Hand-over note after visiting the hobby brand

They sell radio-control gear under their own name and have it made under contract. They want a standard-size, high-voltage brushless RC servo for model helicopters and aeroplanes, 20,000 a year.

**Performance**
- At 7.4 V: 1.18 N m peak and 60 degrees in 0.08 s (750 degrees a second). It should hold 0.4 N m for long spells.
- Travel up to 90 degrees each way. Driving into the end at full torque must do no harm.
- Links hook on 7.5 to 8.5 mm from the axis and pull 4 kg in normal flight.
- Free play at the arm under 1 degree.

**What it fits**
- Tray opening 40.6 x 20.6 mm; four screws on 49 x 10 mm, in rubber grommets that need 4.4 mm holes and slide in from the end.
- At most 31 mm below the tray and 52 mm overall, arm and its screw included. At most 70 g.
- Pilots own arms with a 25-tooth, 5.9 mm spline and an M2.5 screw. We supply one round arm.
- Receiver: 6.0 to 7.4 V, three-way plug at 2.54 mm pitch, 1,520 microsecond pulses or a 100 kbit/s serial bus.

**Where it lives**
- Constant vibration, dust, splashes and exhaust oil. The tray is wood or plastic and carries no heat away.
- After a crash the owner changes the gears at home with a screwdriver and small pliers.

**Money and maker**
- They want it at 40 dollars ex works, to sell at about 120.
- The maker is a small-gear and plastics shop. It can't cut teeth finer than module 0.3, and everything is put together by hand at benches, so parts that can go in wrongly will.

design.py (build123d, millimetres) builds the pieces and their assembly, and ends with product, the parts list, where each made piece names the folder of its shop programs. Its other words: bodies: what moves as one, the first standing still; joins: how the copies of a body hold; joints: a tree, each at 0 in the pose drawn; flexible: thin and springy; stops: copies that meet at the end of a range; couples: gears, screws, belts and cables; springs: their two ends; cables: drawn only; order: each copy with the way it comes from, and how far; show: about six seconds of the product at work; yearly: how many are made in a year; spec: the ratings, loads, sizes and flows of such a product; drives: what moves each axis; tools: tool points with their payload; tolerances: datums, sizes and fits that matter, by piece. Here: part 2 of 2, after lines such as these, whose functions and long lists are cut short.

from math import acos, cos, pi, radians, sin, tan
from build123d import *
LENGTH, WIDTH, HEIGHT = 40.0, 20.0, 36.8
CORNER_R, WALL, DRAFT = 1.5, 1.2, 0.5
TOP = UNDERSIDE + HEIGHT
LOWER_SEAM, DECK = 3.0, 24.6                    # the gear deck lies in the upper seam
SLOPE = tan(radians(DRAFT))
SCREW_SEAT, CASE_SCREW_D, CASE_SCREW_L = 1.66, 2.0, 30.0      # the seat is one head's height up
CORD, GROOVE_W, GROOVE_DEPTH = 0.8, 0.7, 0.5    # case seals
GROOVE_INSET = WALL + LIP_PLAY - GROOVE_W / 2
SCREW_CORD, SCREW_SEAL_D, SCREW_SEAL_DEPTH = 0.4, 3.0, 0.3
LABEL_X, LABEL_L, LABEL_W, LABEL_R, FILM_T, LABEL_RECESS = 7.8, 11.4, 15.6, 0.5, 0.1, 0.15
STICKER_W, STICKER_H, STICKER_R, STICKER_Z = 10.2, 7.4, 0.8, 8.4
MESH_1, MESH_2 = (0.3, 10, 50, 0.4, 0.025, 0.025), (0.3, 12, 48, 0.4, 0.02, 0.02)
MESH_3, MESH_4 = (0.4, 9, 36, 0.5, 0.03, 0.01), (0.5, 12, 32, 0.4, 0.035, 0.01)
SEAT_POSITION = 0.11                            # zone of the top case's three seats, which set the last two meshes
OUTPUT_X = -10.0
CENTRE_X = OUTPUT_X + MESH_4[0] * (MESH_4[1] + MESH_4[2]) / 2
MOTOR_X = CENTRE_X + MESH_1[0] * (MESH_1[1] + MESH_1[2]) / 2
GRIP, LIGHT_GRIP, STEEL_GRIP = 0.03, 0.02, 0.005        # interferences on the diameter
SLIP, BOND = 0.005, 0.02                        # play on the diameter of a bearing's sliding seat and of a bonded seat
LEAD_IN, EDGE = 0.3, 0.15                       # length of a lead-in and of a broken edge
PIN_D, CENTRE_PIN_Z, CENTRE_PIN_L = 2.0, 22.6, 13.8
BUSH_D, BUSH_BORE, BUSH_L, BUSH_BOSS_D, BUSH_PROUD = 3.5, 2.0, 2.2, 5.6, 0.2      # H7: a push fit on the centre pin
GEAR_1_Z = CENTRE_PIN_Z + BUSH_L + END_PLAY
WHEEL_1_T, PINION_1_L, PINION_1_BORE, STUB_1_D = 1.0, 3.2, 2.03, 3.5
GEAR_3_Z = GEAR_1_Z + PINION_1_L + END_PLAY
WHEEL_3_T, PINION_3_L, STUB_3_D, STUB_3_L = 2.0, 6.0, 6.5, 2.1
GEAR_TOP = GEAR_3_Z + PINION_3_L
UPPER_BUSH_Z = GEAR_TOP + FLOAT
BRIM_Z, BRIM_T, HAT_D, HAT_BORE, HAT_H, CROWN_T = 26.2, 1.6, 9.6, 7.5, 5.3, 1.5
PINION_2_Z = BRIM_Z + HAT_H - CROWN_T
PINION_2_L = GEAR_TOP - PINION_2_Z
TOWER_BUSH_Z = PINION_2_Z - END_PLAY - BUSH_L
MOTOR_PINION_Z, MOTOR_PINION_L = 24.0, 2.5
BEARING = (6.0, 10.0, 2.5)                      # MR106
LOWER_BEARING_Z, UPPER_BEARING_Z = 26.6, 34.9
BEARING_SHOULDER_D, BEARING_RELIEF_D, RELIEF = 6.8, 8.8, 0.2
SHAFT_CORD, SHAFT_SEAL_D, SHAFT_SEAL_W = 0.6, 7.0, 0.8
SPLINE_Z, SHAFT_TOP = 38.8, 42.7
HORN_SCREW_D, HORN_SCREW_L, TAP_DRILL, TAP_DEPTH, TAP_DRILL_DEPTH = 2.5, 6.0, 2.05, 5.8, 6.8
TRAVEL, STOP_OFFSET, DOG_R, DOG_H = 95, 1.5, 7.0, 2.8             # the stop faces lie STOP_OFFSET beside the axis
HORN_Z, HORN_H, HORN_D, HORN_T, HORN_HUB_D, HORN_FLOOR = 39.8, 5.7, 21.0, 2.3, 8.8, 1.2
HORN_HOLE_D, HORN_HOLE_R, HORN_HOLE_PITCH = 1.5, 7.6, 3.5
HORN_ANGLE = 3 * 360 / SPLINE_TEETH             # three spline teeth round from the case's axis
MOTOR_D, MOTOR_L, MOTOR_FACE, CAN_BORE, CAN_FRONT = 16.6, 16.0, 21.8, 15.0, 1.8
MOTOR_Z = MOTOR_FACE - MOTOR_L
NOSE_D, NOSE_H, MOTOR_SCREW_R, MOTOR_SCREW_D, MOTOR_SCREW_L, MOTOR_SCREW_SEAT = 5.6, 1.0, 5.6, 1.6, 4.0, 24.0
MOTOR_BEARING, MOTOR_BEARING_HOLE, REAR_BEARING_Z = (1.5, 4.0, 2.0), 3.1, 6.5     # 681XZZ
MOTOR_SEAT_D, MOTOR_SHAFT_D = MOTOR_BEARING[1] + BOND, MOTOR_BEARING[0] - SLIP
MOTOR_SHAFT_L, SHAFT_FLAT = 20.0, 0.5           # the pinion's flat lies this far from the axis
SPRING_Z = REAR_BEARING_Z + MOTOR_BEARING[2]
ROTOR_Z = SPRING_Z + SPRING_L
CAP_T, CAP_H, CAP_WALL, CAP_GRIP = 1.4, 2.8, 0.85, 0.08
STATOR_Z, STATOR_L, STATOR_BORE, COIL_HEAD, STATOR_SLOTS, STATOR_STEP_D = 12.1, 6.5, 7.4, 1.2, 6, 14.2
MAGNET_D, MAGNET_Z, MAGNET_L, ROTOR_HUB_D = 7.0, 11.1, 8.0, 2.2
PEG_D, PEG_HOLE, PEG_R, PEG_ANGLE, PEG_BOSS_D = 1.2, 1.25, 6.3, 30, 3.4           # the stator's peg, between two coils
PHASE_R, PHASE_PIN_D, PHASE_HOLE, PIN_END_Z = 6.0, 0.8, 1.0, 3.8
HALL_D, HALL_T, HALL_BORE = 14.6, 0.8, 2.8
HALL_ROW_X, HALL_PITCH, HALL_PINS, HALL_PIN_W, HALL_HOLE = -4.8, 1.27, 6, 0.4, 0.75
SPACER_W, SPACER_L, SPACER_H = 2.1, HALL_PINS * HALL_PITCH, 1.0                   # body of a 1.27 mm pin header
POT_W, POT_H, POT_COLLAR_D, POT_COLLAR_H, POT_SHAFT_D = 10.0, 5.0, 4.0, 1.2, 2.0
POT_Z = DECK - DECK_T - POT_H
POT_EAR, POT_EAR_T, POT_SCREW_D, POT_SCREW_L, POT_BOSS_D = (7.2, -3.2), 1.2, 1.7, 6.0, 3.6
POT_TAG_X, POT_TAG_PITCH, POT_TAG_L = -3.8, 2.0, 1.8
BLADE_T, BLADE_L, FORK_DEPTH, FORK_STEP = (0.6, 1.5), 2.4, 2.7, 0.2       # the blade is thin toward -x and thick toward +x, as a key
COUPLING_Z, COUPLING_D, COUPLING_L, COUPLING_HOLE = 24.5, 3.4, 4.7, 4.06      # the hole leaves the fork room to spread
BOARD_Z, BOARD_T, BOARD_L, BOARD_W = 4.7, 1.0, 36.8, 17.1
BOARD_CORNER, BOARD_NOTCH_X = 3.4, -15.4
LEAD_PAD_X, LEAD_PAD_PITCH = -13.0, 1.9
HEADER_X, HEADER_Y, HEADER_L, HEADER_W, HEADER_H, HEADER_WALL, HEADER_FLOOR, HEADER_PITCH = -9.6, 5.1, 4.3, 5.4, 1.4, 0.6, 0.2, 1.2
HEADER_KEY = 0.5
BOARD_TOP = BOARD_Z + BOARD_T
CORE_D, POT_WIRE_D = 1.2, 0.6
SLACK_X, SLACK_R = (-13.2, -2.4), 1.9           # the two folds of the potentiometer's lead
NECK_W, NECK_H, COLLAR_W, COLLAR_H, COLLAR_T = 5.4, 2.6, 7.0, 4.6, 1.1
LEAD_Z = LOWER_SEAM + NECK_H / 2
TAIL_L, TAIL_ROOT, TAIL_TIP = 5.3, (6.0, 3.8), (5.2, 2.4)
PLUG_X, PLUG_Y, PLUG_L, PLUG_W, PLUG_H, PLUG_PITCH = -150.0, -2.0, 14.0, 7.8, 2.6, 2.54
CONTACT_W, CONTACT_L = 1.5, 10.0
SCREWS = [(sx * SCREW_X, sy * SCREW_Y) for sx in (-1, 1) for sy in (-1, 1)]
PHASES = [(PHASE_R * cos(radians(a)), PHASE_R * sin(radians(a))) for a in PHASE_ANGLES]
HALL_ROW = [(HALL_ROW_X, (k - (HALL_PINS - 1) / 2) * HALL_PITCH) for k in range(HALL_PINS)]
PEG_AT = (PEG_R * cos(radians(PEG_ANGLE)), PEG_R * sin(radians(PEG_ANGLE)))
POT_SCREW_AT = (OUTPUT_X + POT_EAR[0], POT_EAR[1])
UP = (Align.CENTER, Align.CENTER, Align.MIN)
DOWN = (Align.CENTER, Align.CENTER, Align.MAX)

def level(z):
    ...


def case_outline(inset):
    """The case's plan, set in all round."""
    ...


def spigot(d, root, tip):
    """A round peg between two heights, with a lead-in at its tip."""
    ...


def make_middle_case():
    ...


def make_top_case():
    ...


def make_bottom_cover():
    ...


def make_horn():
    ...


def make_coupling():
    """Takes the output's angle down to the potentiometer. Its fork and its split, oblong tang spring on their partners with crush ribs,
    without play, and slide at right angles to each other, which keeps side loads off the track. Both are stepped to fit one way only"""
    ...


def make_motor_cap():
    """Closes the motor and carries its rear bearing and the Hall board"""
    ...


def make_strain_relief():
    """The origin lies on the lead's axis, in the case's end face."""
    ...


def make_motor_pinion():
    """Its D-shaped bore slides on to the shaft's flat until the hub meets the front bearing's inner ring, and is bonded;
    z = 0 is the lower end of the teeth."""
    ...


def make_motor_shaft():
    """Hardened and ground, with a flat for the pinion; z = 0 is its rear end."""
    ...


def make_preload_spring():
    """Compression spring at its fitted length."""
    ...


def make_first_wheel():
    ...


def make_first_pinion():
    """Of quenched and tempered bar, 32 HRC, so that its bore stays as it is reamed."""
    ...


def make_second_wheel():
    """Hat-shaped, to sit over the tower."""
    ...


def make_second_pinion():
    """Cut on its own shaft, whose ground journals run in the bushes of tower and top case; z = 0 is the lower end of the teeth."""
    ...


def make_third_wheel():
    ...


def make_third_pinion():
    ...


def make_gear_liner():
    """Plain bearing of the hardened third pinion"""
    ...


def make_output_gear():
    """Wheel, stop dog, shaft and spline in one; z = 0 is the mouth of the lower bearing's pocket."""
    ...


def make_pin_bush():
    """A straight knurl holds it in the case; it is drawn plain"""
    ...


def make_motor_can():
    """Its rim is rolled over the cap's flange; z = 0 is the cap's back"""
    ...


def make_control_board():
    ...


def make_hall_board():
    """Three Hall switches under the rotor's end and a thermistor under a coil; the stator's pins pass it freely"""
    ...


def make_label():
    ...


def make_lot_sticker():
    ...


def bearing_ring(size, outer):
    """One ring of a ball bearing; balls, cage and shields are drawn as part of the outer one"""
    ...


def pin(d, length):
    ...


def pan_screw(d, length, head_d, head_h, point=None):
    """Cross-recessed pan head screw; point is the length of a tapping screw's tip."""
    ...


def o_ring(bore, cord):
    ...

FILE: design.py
def make_case_seal():
    """Sponge cord, joined to a ring, as it lies in its groove before the case squeezes it by three eighths"""
    with BuildPart() as seal:
        with BuildSketch(Plane.YZ):
            with Locations((WIDTH / 2 - GROOVE_INSET, CORD / 2)):
                Ellipse(GROOVE_W / 2 - 0.01, CORD / 2)
        sweep(path=case_outline(GROOVE_INSET).wire())
    return seal.part


def make_stator():
    """Six-slot laminated stator with its coils, three terminal pins and the locating peg of its bobbin; z = 0 is the stack's underside"""
    with BuildPart() as stator:
        with BuildSketch():
            Circle(CAN_BORE / 2 - 0.02)
            Circle(STATOR_BORE / 2, mode=Mode.SUBTRACT)
            with PolarLocations(STATOR_BORE / 2 + 1, STATOR_SLOTS, 180 / STATOR_SLOTS):
                Rectangle(3, 0.6, mode=Mode.SUBTRACT)
        extrude(amount=STATOR_L)
        for k in range(STATOR_SLOTS):
            with BuildSketch(Plane.YZ.rotated((0, 0, k * 360 / STATOR_SLOTS)).offset(STATOR_BORE / 2 + 0.5)):
                with Locations((0, STATOR_L / 2)):
                    RectangleRounded(3.8, STATOR_L + 2 * COIL_HEAD, 1.1)
            extrude(amount=2.4)
        with Locations(*PHASES):
            add(spigot(PHASE_PIN_D, 0, PIN_END_Z - STATOR_Z))
        with Locations(PEG_AT):
            add(spigot(PEG_D, STATOR_L, MOTOR_FACE + NOSE_H - STATOR_Z))
    return stator.part


def make_rotor():
    """Four-pole samarium-cobalt magnet on a hub, which the spring presses against the front bearing; z = 0 is the hub's lower end"""
    length = MOTOR_FACE - CAN_FRONT - ROTOR_Z
    with BuildPart() as rotor:
        Cylinder(ROTOR_HUB_D / 2, length, align=UP)
        with Locations((0, 0, MAGNET_Z - ROTOR_Z)):
            Cylinder(MAGNET_D / 2, MAGNET_L, align=UP)
        Hole((MOTOR_SHAFT_D + BOND) / 2)
    return rotor.part


def make_hall_pins():
    """Pin strip between the two boards; z = 0 is its pointed lower end"""
    under_hall = MOTOR_Z + CAP_H - PIN_END_Z
    with BuildPart() as strip:
        with Locations(*[(0, y) for _, y in HALL_ROW]):
            Box(HALL_PIN_W, HALL_PIN_W, under_hall + HALL_T + 0.6, align=UP)
        chamfer(strip.edges().group_by(Axis.Z)[0], EDGE)
        with Locations((0, 0, under_hall)):
            Box(SPACER_W, SPACER_L, SPACER_H, align=DOWN)
    return strip.part


def make_pot_body():
    """Potentiometer with a locating collar, a screw ear and three tags; z = 0 is its underside"""
    with BuildPart() as pot:
        with BuildSketch():
            RectangleRounded(POT_W, POT_W, 1)
        extrude(amount=POT_H)
        with BuildSketch():
            with Locations((POT_EAR[0] - 1.5, POT_EAR[1])):
                SlotCenterToCenter(3, POT_BOSS_D)
            with Locations(POT_EAR):
                Circle(POT_SCREW_D / 2 + 0.1, mode=Mode.SUBTRACT)
        extrude(amount=POT_EAR_T)
        add(spigot(POT_COLLAR_D, POT_H, POT_H + POT_COLLAR_H))
        with Locations((0, 0, 1)):
            Cylinder(POT_SHAFT_D / 2 + 0.02, POT_H + POT_COLLAR_H, align=UP, mode=Mode.SUBTRACT)
        with Locations((0, 0, 2)):
            Cylinder(POT_W / 2 - 1, 1.6, align=UP, mode=Mode.SUBTRACT)
        with Locations((POT_TAG_X, 0)), GridLocations(0, POT_TAG_PITCH, 1, 3):
            Box(0.3, 0.9, POT_TAG_L, align=DOWN)
    return pot.part


def make_pot_rotor():
    """Wiper disc and shaft, which ends in a stepped blade"""
    blade_z = COUPLING_Z - POT_Z
    with BuildPart() as rotor:
        with Locations((0, 0, 1.05)):
            Cylinder(POT_SHAFT_D / 2, blade_z + BLADE_L - 1.05, align=UP)
        with Locations((0, 0, 2.5)):
            Cylinder(POT_W / 2 - 1.3, 1.05, align=UP)
        for thickness, side in zip(BLADE_T, (Align.MAX, Align.MIN)):
            with Locations((0, 0, blade_z)), GridLocations(0, thickness + POT_SHAFT_D, 1, 2):
                Box(2 * POT_SHAFT_D, POT_SHAFT_D, BLADE_L, align=(side, Align.CENTER, Align.MIN), mode=Mode.SUBTRACT)
    return rotor.part


def pot_plug_outline(width):
    """Plan of the potentiometer's plug, with the key at one side; its lead leaves toward -x."""
    with BuildSketch() as outline:
        with Locations((-HEADER_WALL / 2, 0)):
            Rectangle(HEADER_L - HEADER_WALL, width)
        with Locations((0, width / 2)):
            Rectangle(2 * HEADER_KEY, HEADER_KEY)
    return outline.sketch


def make_pot_socket():
    """Header on the control board, which takes its plug from above"""
    with BuildPart() as header:
        Box(HEADER_L, HEADER_W, HEADER_H, align=UP)
        with BuildSketch(level(HEADER_FLOOR)):
            add(pot_plug_outline(HEADER_W - 2 * HEADER_WALL))
        extrude(amount=HEADER_H, mode=Mode.SUBTRACT)
    return header.part


def make_pot_plug():
    """Crimp housing of the potentiometer's lead; z = 0 is its underside"""
    height = HEADER_H - HEADER_FLOOR
    with BuildPart() as plug:
        with BuildSketch():
            add(pot_plug_outline(HEADER_W - 2 * HEADER_WALL + GRIP))
        extrude(amount=height)
        chamfer(plug.edges().filter_by(Axis.X).group_by(Axis.Z)[0].filter_by(lambda e: e.length > 3), LEAD_IN)
        with Locations((-HEADER_L / 2, 0, height / 2)), GridLocations(0, HEADER_PITCH, 1, 3):
            Cylinder(POT_WIRE_D / 2 + 0.02, 2, rotation=(0, 90, 0), mode=Mode.SUBTRACT)
    return plug.part


def make_plug():
    with BuildPart() as plug:
        Box(PLUG_L, PLUG_W, PLUG_H, align=(Align.MAX, Align.CENTER, Align.MIN))
        chamfer(plug.edges().group_by(Axis.X)[0], 0.3)
        with Locations((-PLUG_L / 2 - 1, -PLUG_W / 2 - 0.4, PLUG_H - 0.4)):
            Box(PLUG_L - 4, 0.8, 0.8)
        with Locations((0, 0, PLUG_H / 2)), GridLocations(0, PLUG_PITCH, 1, 3):
            Box(2 * (PLUG_L - 1), CONTACT_W - GRIP, CONTACT_W, mode=Mode.SUBTRACT)
            Box(2 * PLUG_L, 0.9, 0.9, mode=Mode.SUBTRACT)
        with Locations((-PLUG_L / 2, 0, PLUG_H)), GridLocations(0, PLUG_PITCH, 1, 3):
            Box(3, 1.2, PLUG_H, mode=Mode.SUBTRACT)
    return plug.part


def make_contact():
    """Crimp socket for a 0.64 square pin; the wire enters at x = 0"""
    with BuildPart() as contact:
        Box(CONTACT_L, CONTACT_W, CONTACT_W, align=(Align.MAX, Align.CENTER, Align.CENTER))
        with Locations((-CONTACT_L, 0, 0)):
            Box(12, 0.64, 0.64, mode=Mode.SUBTRACT)
        Cylinder(CORE_D / 2, 4, rotation=(0, 90, 0), mode=Mode.SUBTRACT)
    return contact.part


def half_pitch(mesh):
    """Turns a pinion with an even number of teeth so that a gap faces its wheel."""
    return 180 / mesh[1]


HORN_SCREW_SEAT = SHAFT_TOP + HORN_FLOOR
STICKER_X = LENGTH / 2 - (STICKER_Z - LOWER_SEAM) * SLOPE
CONTACT_X = PLUG_X - (PLUG_L - 1 - CONTACT_L)

if __name__ == "__main__":
    pin_bush = make_pin_bush()
    output_inner, output_outer = bearing_ring(BEARING, False), bearing_ring(BEARING, True)
    motor_inner, motor_outer = bearing_ring(MOTOR_BEARING, False), bearing_ring(MOTOR_BEARING, True)
    case_screw = pan_screw(CASE_SCREW_D, CASE_SCREW_L, 3.8, 1.66, point=1.6)
    motor_screw = pan_screw(MOTOR_SCREW_D, MOTOR_SCREW_L, 3.2, 1.3)
    case_seal, screw_seal, contact = make_case_seal(), o_ring(CASE_SCREW_D, SCREW_CORD), make_contact()
    output_bearings = [Pos(OUTPUT_X, 0, z) for z in (LOWER_BEARING_Z, UPPER_BEARING_Z)]
    motor_bearings = [Pos(MOTOR_X, 0, z) for z in (REAR_BEARING_Z, MOTOR_FACE - CAN_FRONT)]
    over = Rot(180, 0, 0)
    assembly = Compound(children=[
        Pos() * make_middle_case(),  # Middle case-1
        Pos() * make_top_case(),  # Top case-1
        Pos() * make_bottom_cover(),  # Bottom cover-1
        *[Pos(0, 0, seam - GROOVE_DEPTH) * case_seal for seam in (DECK, LOWER_SEAM)],  # Case seal
        *[Pos(x, y, SCREW_SEAT) * over * case_screw for x, y in SCREWS],  # Case screw
        *[Pos(x, y, SCREW_SEAT + SCREW_SEAL_DEPTH / 2) * screw_seal for x, y in SCREWS],  # Screw seal
        Pos(LABEL_X, 0, TOP - LABEL_RECESS) * make_label(),  # Label-1
        Pos(STICKER_X, 0, STICKER_Z) * Rot(0, -DRAFT, 0) * Plane.YZ.location * make_lot_sticker(),  # Lot sticker-1
        Pos(CENTRE_X, 0, CENTRE_PIN_Z) * pin_bush,  # Pin bush-1
        *[Pos(x, 0, UPPER_BUSH_Z + BUSH_L) * over * pin_bush for x in (CENTRE_X, MOTOR_X)],  # Pin bush
        Pos(MOTOR_X, 0, TOWER_BUSH_Z) * pin_bush,  # Pin bush-4
        Pos(CENTRE_X, 0, CENTRE_PIN_Z) * pin(PIN_D, CENTRE_PIN_L),  # Centre pin-1
        Pos(CENTRE_X, 0, GEAR_1_Z) * make_first_wheel(),  # First wheel-1
        Pos(CENTRE_X, 0, GEAR_1_Z) * Rot(0, 0, half_pitch(MESH_2)) * make_first_pinion(),  # First pinion-1
        Pos(MOTOR_X, 0, BRIM_Z) * make_second_wheel(),  # Second wheel-1
        Pos(MOTOR_X, 0, PINION_2_Z) * make_second_pinion(),  # Second pinion-1
        Pos(CENTRE_X, 0, GEAR_TOP - STUB_3_L) * make_third_wheel(),  # Third wheel-1
        Pos(CENTRE_X, 0, GEAR_TOP) * Rot(0, 0, half_pitch(MESH_4)) * over * make_third_pinion(),  # Third pinion-1
        Pos(CENTRE_X, 0, GEAR_TOP) * over * make_gear_liner(),  # Gear liner-1
        Pos(OUTPUT_X, 0, LOWER_BEARING_Z) * make_output_gear(),  # Output gear-1
        *[place * output_inner for place in output_bearings],  # Output bearing inner ring
        *[place * output_outer for place in output_bearings],  # Output bearing outer ring
        Pos(OUTPUT_X, 0, UPPER_BEARING_Z + BEARING[2] + RELIEF + SHAFT_SEAL_W / 2) * o_ring(BEARING[0] - 0.1, SHAFT_CORD),  # Shaft seal-1
        Pos(OUTPUT_X, 0, HORN_Z) * Rot(0, 0, HORN_ANGLE) * make_horn(),  # Horn-1
        Pos(OUTPUT_X, 0, HORN_SCREW_SEAT) * Rot(0, 0, 15) * pan_screw(HORN_SCREW_D, HORN_SCREW_L, 5.0, 2.1),  # Horn screw-1
        Pos(MOTOR_X, 0, MOTOR_Z) * make_motor_can(),  # Motor can-1
        Pos(MOTOR_X, 0, MOTOR_Z) * make_motor_cap(),  # Motor cap-1
        Pos(MOTOR_X, 0, STATOR_Z) * make_stator(),  # Stator-1
        Pos(MOTOR_X, 0, ROTOR_Z) * make_rotor(),  # Rotor-1
        Pos(MOTOR_X, 0, MOTOR_PINION_Z + MOTOR_PINION_L - MOTOR_SHAFT_L) * Rot(0, 0, half_pitch(MESH_1)) * make_motor_shaft(),  # Motor shaft-1
        Pos(MOTOR_X, 0, SPRING_Z) * make_preload_spring(),  # Preload spring-1
        *[place * motor_inner for place in motor_bearings],  # Motor bearing inner ring
        *[place * motor_outer for place in motor_bearings],  # Motor bearing outer ring
        Pos(MOTOR_X, 0, MOTOR_PINION_Z) * Rot(0, 0, half_pitch(MESH_1)) * make_motor_pinion(),  # Motor pinion-1
        *[Pos(MOTOR_X, side * MOTOR_SCREW_R, MOTOR_SCREW_SEAT) * motor_screw for side in (-1, 1)],  # Motor screw
        Pos(MOTOR_X, 0, MOTOR_Z + CAP_H) * make_hall_board(),  # Hall board-1
        Pos(MOTOR_X + HALL_ROW_X, 0, PIN_END_Z) * make_hall_pins(),  # Hall pins-1
        Pos(OUTPUT_X, 0, POT_Z) * make_pot_body(),  # Potentiometer-1
        Pos(OUTPUT_X, 0, POT_Z) * make_pot_rotor(),  # Potentiometer rotor-1
        Pos(*POT_SCREW_AT, POT_Z) * over * pan_screw(POT_SCREW_D, POT_SCREW_L, 3.2, 1.41, point=1.36),  # Potentiometer screw-1
        Pos(OUTPUT_X, 0, COUPLING_Z) * make_coupling(),  # Coupling-1
        Pos(0, 0, BOARD_Z) * make_control_board(),  # Control board-1
        Pos(HEADER_X, HEADER_Y, BOARD_TOP) * make_pot_socket(),  # Potentiometer socket-1
        Pos(HEADER_X, HEADER_Y, BOARD_TOP + HEADER_FLOOR) * make_pot_plug(),  # Potentiometer plug-1
        Pos(-LENGTH / 2, 0, LEAD_Z) * make_strain_relief(),  # Strain relief-1
        Pos(PLUG_X, PLUG_Y, 0) * make_plug(),  # Plug-1
        *[Pos(CONTACT_X, PLUG_Y + k * PLUG_PITCH, PLUG_H / 2) * contact for k in (-1, 0, 1)],  # Plug contact
    ])


# ================================================================ Product
def hinge(name, x, z, **more):
    return {"name": name, "type": "hinge", "on": "case", "moves": name, "at": [x, 0, z], "axis": [0, 0, 1], **more}


def meshing(follows, drive, mesh, pinion_copy, wheel_copy):
    return {"follows": follows, "drive": drive, "ratio": -mesh[2] / mesh[1], "between": [pinion_copy, wheel_copy]}


def lead_core(k, finish):
    """One core of the flat lead, from its pad under the board to its contact in the plug."""
    out, y, floor = [-1, 0, 0], k * CORE_D, CORE_D / 2
    splayed = [(LEAD_PAD_X, k * LEAD_PAD_PITCH), (BOARD_NOTCH_X, k * (LEAD_PAD_PITCH + CORE_D) / 2)]
    under_board = [["case", [*point, BOARD_Z - floor], [-1, -0.17 * k, 0]] for point in splayed]
    way = [(-LENGTH / 2 + WALL + 1, y, LEAD_Z), (-LENGTH / 2 - COLLAR_T - TAIL_L, y, LEAD_Z),
           (-50, y - 0.8, floor), (-85, y - 0.4, floor), (-118, y - 4, floor), (PLUG_X + 14, y + PLUG_Y, floor + 0.2),
           (PLUG_X + 1, PLUG_Y + k * PLUG_PITCH, PLUG_H / 2), (CONTACT_X - 1.9, PLUG_Y + k * PLUG_PITCH, PLUG_H / 2)]
    return {"d": CORE_D, "finish": finish, "through": under_board + [["case", list(point), out] for point in way]}


def pot_wire(k, finish):
    """From a tag of the potentiometer to its plug, 40 long: it reaches 25 out of the open case, and folds twice as the board goes in."""
    tag_x, tag_y, plug_y = OUTPUT_X + POT_TAG_X, k * POT_TAG_PITCH, HEADER_Y + k * HEADER_PITCH
    low, (left, right), r = BOARD_TOP + (HEADER_FLOOR + HEADER_H) / 2, SLACK_X, SLACK_R
    fold_y = (tag_y + plug_y) / 2
    down, on, back = [0, 0, -1], [1, 0, 0], [-1, 0, 0]
    way = [(tag_x, tag_y, POT_Z - POT_TAG_L, down), (tag_x + r, tag_y, low + 4 * r, on),
           (right, fold_y, low + 4 * r, on), (right + r, fold_y, low + 3 * r, down), (right, fold_y, low + 2 * r, back),
           (left, plug_y, low + 2 * r, back), (left - r, plug_y, low + r, down), (left, plug_y, low, on),
           (HEADER_X - HEADER_L / 2 + 0.9, plug_y, low, on)]
    return {"d": POT_WIRE_D, "finish": finish, "through": [["case", [x, y, z], heading] for x, y, z, heading in way]}


def copies(name, count):
    return [f"{name}-{k + 1}" for k in range(count)]


def put(names, way=None, travel=None):
    step = {"put": names if isinstance(names, list) else [names]}
    return {**step, "from": way, "travel": travel} if way else step


ABOVE, BELOW = [0, 0, 1], [0, 0, -1]
TOP_SEATS = [(OUTPUT_X, UPPER_BEARING_Z + BEARING[2] / 2), *[(x, UPPER_BUSH_Z + BUSH_L / 2) for x in (CENTRE_X, MOTOR_X)]]
CASE_PLASTIC = {"material": "PA6-GF30", "finish": "#2b2b2d plastic"}
GEAR_STEEL = {"material": "case-hardening steel 16MnCr5", "finish": "steel"}
BRASS = {"material": "brass C360", "finish": "brass"}
NITRILE = {"material": "rubber NBR", "finish": "black rubber"}
OUTPUT_BEARING = {"bought": "ball bearing MR106, 6 x 10 x 2.5", "material": "bearing steel 100Cr6", "finish": "steel"}
SHAFT_BEARING = {"bought": "ball bearing 681XZZ, 1.5 x 4 x 2", "material": "bearing steel 100Cr6", "finish": "steel"}
MOTOR_KIT = {"bought": "frameless brushless motor 15 x 9, three phases, class F, 7.4 V, 4200 rpm/V, 1.36 ohm, 4 A peak", "material": "steel"}
POTENTIOMETER = {"bought": "servo potentiometer 5 kohm, 10 mm, 210 degrees, shaft with stepped blade to drawing", "finish": "black plastic"}

product = {
    "name": "Brushless servo",
    "yearly": 20000,
    "pieces": {
        "Top case": {"folder": "top_case", **CASE_PLASTIC},
        "Middle case": {"folder": "middle_case", **CASE_PLASTIC},
        "Bottom cover": {"folder": "bottom_cover", **CASE_PLASTIC},
        "Horn": {"folder": "horn", "material": "PA6-GF30", "finish": "#3a3b3e plastic"},
        # Only the coupling's jaws, 0.9 to 1.35 thick, flex; its middle is stiff
        "Coupling": {"folder": "coupling", "material": "acetal (POM)", "finish": "white plastic", "flexible": True},
        "Motor cap": {"folder": "motor_cap", "material": "PBT-GF30", "finish": "black plastic"},
        "Strain relief": {"folder": "strain_relief", **NITRILE},
        "Motor pinion": {"folder": "motor_pinion", **BRASS},
        "First wheel": {"folder": "first_wheel", "material": "aluminium 7075-T6", "finish": "aluminium"},
        "First pinion": {"folder": "first_pinion", "material": "alloy steel 42CrMo4", "finish": "steel"},
        "Second wheel": {"folder": "second_wheel", **GEAR_STEEL},
        "Second pinion": {"folder": "second_pinion", **GEAR_STEEL},
        "Third wheel": {"folder": "third_wheel", **GEAR_STEEL},
        "Third pinion": {"folder": "third_pinion", **GEAR_STEEL},
        "Gear liner": {"folder": "gear_liner", **BRASS},
        "Output gear": {"folder": "output_gear", **GEAR_STEEL},
        "Pin bush": {"folder": "pin_bush", **BRASS},
        "Motor can": {"folder": "motor_can", "material": "cold-heading steel C10C", "finish": "nickel"},
        "Motor shaft": {"folder": "motor_shaft", "material": "stainless steel 420", "finish": "steel"},
        "Preload spring": {"folder": "preload_spring", "material": "stainless steel 304", "finish": "steel"},
        "Control board": {"folder": "control_board", "material": "FR4", "finish": "green plastic"},
        "Hall board": {"folder": "hall_board", "material": "FR4", "finish": "green plastic"},
        "Label": {"folder": "label", "material": "PET", "finish": "#202024 plastic"},
        "Lot sticker": {"folder": "lot_sticker", "material": "PET", "finish": "white plastic"},
        "Stator": {**MOTOR_KIT, "finish": "copper", "grams": 8},
        "Rotor": {**MOTOR_KIT, "finish": "nickel", "grams": 2.5},
        "Centre pin": {"bought": "hardened needle roller DIN 5402 2 x 13.8", "material": "bearing steel 100Cr6", "finish": "steel"},
        "Output bearing inner ring": OUTPUT_BEARING,
        "Output bearing outer ring": OUTPUT_BEARING,
        "Motor bearing inner ring": SHAFT_BEARING,
        "Motor bearing outer ring": SHAFT_BEARING,
        "Potentiometer": {**POTENTIOMETER, "grams": 1.1},
        "Potentiometer rotor": {**POTENTIOMETER, "grams": 0.3},
        "Potentiometer socket": {"bought": "header JST BM03B-ACHSS, 3 ways, 1.2 mm", "material": "PA6-GF30", "finish": "white plastic", "grams": 0.04},
        "Potentiometer plug": {"bought": "keyed plug JST ACHR-03V-S with its contacts, 3 ways, 1.2 mm", "material": "PBT-GF30",
                               "finish": "white plastic", "grams": 0.03},
        "Hall pins": {"bought": "pin header 1 x 6, 1.27 mm", "material": "brass C260", "finish": "gold", "grams": 0.08},
        "Plug": {"bought": "servo plug housing, Futaba J, 3 ways, 2.54 mm", "material": "PA6", "finish": "black plastic"},
        "Plug contact": {"bought": "crimp socket contact 2.54 mm, 3 A", "material": "phosphor bronze", "finish": "gold", "grams": 0.08},
        "Case screw": {"bought": "TAPPING 2x30", "finish": "blackened steel"},
        "Potentiometer screw": {"bought": "TAPPING 1.7x6"},
        # Both machine screws are bought with a nylon locking patch, which their names leave out
        "Motor screw": {"bought": "ISO7045 M1.6x4"},
        "Horn screw": {"bought": "ISO7045 M2.5x6", "finish": "blackened steel"},
        "Case seal": {"bought": "closed-cell nitrile sponge cord 0.8, 112 long", "material": "foam", "finish": "black rubber"},
        "Shaft seal": {"bought": "ORING 5.9x0.6", **NITRILE},
        "Screw seal": {"bought": "ORING 2x0.4", **NITRILE},
    },
    "bodies": {
        "case": ["Middle case-1"],
        "output": ["Output gear-1", "Output bearing outer ring-1", "Output bearing inner ring-2", "Horn-1", "Horn screw-1",
                   "Coupling-1", "Potentiometer rotor-1"],
        "gear 3": ["Third wheel-1", "Third pinion-1", "Gear liner-1"],
        "gear 2": ["Second wheel-1", "Second pinion-1"],
        "gear 1": ["First wheel-1", "First pinion-1"],
        "rotor": ["Rotor-1", "Motor shaft-1", "Motor pinion-1", "Preload spring-1", *copies("Motor bearing inner ring", 2)],
    },
    "joins": [
        ["Pin bush-1", "Middle case-1", "press"], ["Pin bush-2", "Top case-1", "press"], ["Pin bush-3", "Top case-1", "press"],
        ["Pin bush-4", "Middle case-1", "press"],
        ["First pinion-1", "First wheel-1", "press"], ["Second pinion-1", "Second wheel-1", "press"],
        ["Third pinion-1", "Third wheel-1", "press"], ["Gear liner-1", "Third pinion-1", "glue"],
        ["Output bearing outer ring-1", "Output gear-1", "press"], ["Output bearing outer ring-2", "Top case-1", "press"],
        ["Motor bearing outer ring-1", "Motor cap-1", "press"], ["Motor bearing outer ring-2", "Motor can-1", "glue"],
        ["Rotor-1", "Motor shaft-1", "glue"], ["Motor pinion-1", "Motor shaft-1", "glue"],
        ["Stator-1", "Motor can-1", "glue"], ["Motor can-1", "Motor cap-1", "stake"],
        # The coupling is keyed at both ends and shut in along its axis; its jaws only take up the play
        ["Coupling-1", "Output gear-1", "clamp"], ["Coupling-1", "Potentiometer rotor-1", "clamp"],
        ["Hall pins-1", "Hall board-1", "solder"], ["Hall board-1", "Motor cap-1", "glue"],
        ["Control board-1", "Stator-1", "solder"], ["Control board-1", "Hall pins-1", "solder"],
        ["Potentiometer socket-1", "Control board-1", "solder"], ["Potentiometer plug-1", "Potentiometer socket-1", "press"],
        ["Label-1", "Top case-1", "glue"], ["Lot sticker-1", "Middle case-1", "glue"],
        *[[name, "Plug-1", "press"] for name in copies("Plug contact", 3)],
    ],
    # The range runs to the stops; the controller's program, which is left out, ends travel at 90 degrees each way
    "joints": [
        hinge("output", OUTPUT_X, UPPER_BEARING_Z, range=[-TRAVEL, TRAVEL]),
        hinge("gear 3", CENTRE_X, GEAR_3_Z + PINION_3_L / 2),
        hinge("gear 2", MOTOR_X, PINION_2_Z + PINION_2_L / 2),
        hinge("gear 1", CENTRE_X, GEAR_1_Z + PINION_1_L / 2),
        hinge("rotor", MOTOR_X, MAGNET_Z + MAGNET_L / 2),
    ],
    "stops": [{"joint": "output", "at": end, "between": ["Output gear-1", "Top case-1"]} for end in (-TRAVEL, TRAVEL)],
    "couples": [
        meshing("gear 3", "output", MESH_4, "Third pinion-1", "Output gear-1"),
        meshing("gear 2", "gear 3", MESH_3, "Second pinion-1", "Third wheel-1"),
        meshing("gear 1", "gear 2", MESH_2, "First pinion-1", "Second wheel-1"),
        meshing("rotor", "gear 1", MESH_1, "Motor pinion-1", "First wheel-1"),
    ],
    "springs": [{"copy": "Preload spring-1", "from": ["rotor", [MOTOR_X, 0, SPRING_Z]], "to": ["rotor", [MOTOR_X, 0, ROTOR_Z]]}],
    # 9.1 mN m at the current limit x 213 x 64 % = 1.24 N m; 31,100 rpm / 213 = 875 degrees a second before friction.
    "drives": [{"joint": "output", "by": ["Stator-1", "Rotor-1"], "rated": 0.4, "peak": 1.18, "speed": 750, "brake": False}],
    "tools": [{"on": "Horn-1", "payload_kg": 4,
               "at": [OUTPUT_X + HORN_HOLE_R * cos(radians(HORN_ANGLE)), HORN_HOLE_R * sin(radians(HORN_ANGLE)), HORN_Z + HORN_H]}],
    # Supply rails
    #   VBAT  6.0 to 7.4 V from the receiver, 3 A at stall: red and black cores (22 AWG) to the pads J1 of the control board,
    #         then through the 5 A fuse F1 and the shunt R13.
    #   +3V3  20 mA from the regulator U2: controller, current amplifier, potentiometer, Hall switches and thermistor.
    # Motor: three half bridges on the control board reach the stator through its three terminal pins. Shunt and amplifier U3 let the
    #   controller chop at 4 A, in a reversal too; by that current and the thermistor it folds back before the winding passes 120 C.
    # Hall switches and thermistor: six-pin strip to the controller's inputs; the time between Hall edges gives the speed.
    # Potentiometer: three wires, plug and socket J3 to the controller's converter.
    # Command and telemetry: white core. There is no brake, fan or stop button; removing the supply stops the drive.
    "cables": [
        lead_core(-1, "white plastic"), lead_core(0, "#d0202a plastic"), lead_core(1, "black plastic"),
        pot_wire(-1, "#d0202a plastic"), pot_wire(0, "yellow plastic"), pot_wire(1, "black plastic"),
    ],

    # The strain relief is threaded on the lead before plug and board are wired, the rotor is cured and balanced on its shaft, the can's rim
    # is rolled as soon as its cap is in, and the gears are greased before the top case goes on: these have no steps of their own
    "order": [
        {"group": "gear 1", "steps": [put("First wheel-1"), put("First pinion-1", ABOVE, 5)]},
        {"group": "gear 2", "steps": [put("Second wheel-1"), put("Second pinion-1", ABOVE, 5)]},
        {"group": "gear 3", "steps": [put("Third wheel-1"), put("Third pinion-1", BELOW, 5), put("Gear liner-1", BELOW, 8)]},
        {"group": "output", "steps": [put("Output gear-1"), put(["Output bearing outer ring-1", "Output bearing inner ring-1"], BELOW, 5)]},
        {"group": "rotor", "steps": [put("Motor shaft-1"), put("Rotor-1", BELOW, 15)]},
        {"group": "hall", "steps": [put("Hall board-1"), put("Hall pins-1", BELOW, 5)]},
        {"group": "cap", "steps": [put("Motor cap-1"), put(["Motor bearing outer ring-1", "Motor bearing inner ring-1"], ABOVE, 5),
                                   put("@hall", ABOVE, 8)]},
        {"group": "motor", "steps": [put("Motor can-1"), put(["Motor bearing outer ring-2", "Motor bearing inner ring-2"], BELOW, 18),
                                     put("Stator-1", BELOW, 18), put("@rotor", BELOW, 26), put("Preload spring-1", BELOW, 10),
                                     put("@cap", BELOW, 10), put("Motor pinion-1", ABOVE, 5)]},
        # The potentiometer's lead hangs out of the case, and is plugged in while the board is still outside
        {"group": "board", "steps": [put("Control board-1"), put("Potentiometer socket-1", ABOVE, 5), put("Potentiometer plug-1", ABOVE, 5)]},
        {"group": "top", "steps": [put("Top case-1"), put(["Pin bush-2", "Pin bush-3"], BELOW, 14), put("Shaft seal-1", BELOW, 16),
                                   put(["Output bearing outer ring-2", "Output bearing inner ring-2"], BELOW, 16)]},
        {"group": "plug", "steps": [put("Plug-1"), put(copies("Plug contact", 3), [1, 0, 0], 15)]},
        put("Middle case-1"),
        put(["Pin bush-1", "Pin bush-4"], ABOVE, 8),
        put("@gear 1", [0, -1, 0], 22),
        put("Centre pin-1", ABOVE, 10),
        put("@motor", BELOW, 26),
        put(copies("Motor screw", 2), ABOVE, 18),
        put(["Potentiometer-1", "Potentiometer rotor-1"], BELOW, 26),
        put("Potentiometer screw-1", BELOW, 22),
        put("@board", BELOW, 12),
        put("Strain relief-1", BELOW, 8),
        put("Coupling-1", ABOVE, 14),
        put("@gear 2", ABOVE, 14),
        put("@output", ABOVE, 14),
        put("@gear 3", ABOVE, 18),
        put("Case seal-1", ABOVE, 22),
        put("@top", ABOVE, 22),
        {"group": "bottom", "steps": [put("Bottom cover-1"), put("Case seal-2", ABOVE, 5)]},
        put("@bottom", BELOW, 8),
        put(copies("Screw seal", 4), BELOW, 5),
        put(copies("Case screw", 4), BELOW, 32),
        put("Label-1", ABOVE, 10),
        put("Lot sticker-1", [1, 0, 0], 10),
        put("Horn-1", ABOVE, 8),
        put("Horn screw-1", ABOVE, 10),
        put("@plug", [-1, 0, 0], 15),
    ],
    "show": [{"move": {"output": angle}, "seconds": seconds}
             for angle, seconds in ((60, 0.9), (-60, 1.3), (0, 0.7), (90, 0.9), (-90, 1.5), (0, 0.9))],
    "tolerances": {"Top case": {"features": [{"at": [x, 0, z], "position": SEAT_POSITION} for x, z in TOP_SEATS]}},
    "spec": {"grams": 60, "volts": 7.4, "loads": [{"joint": "output", "newton_metres": 1.18}]},
}
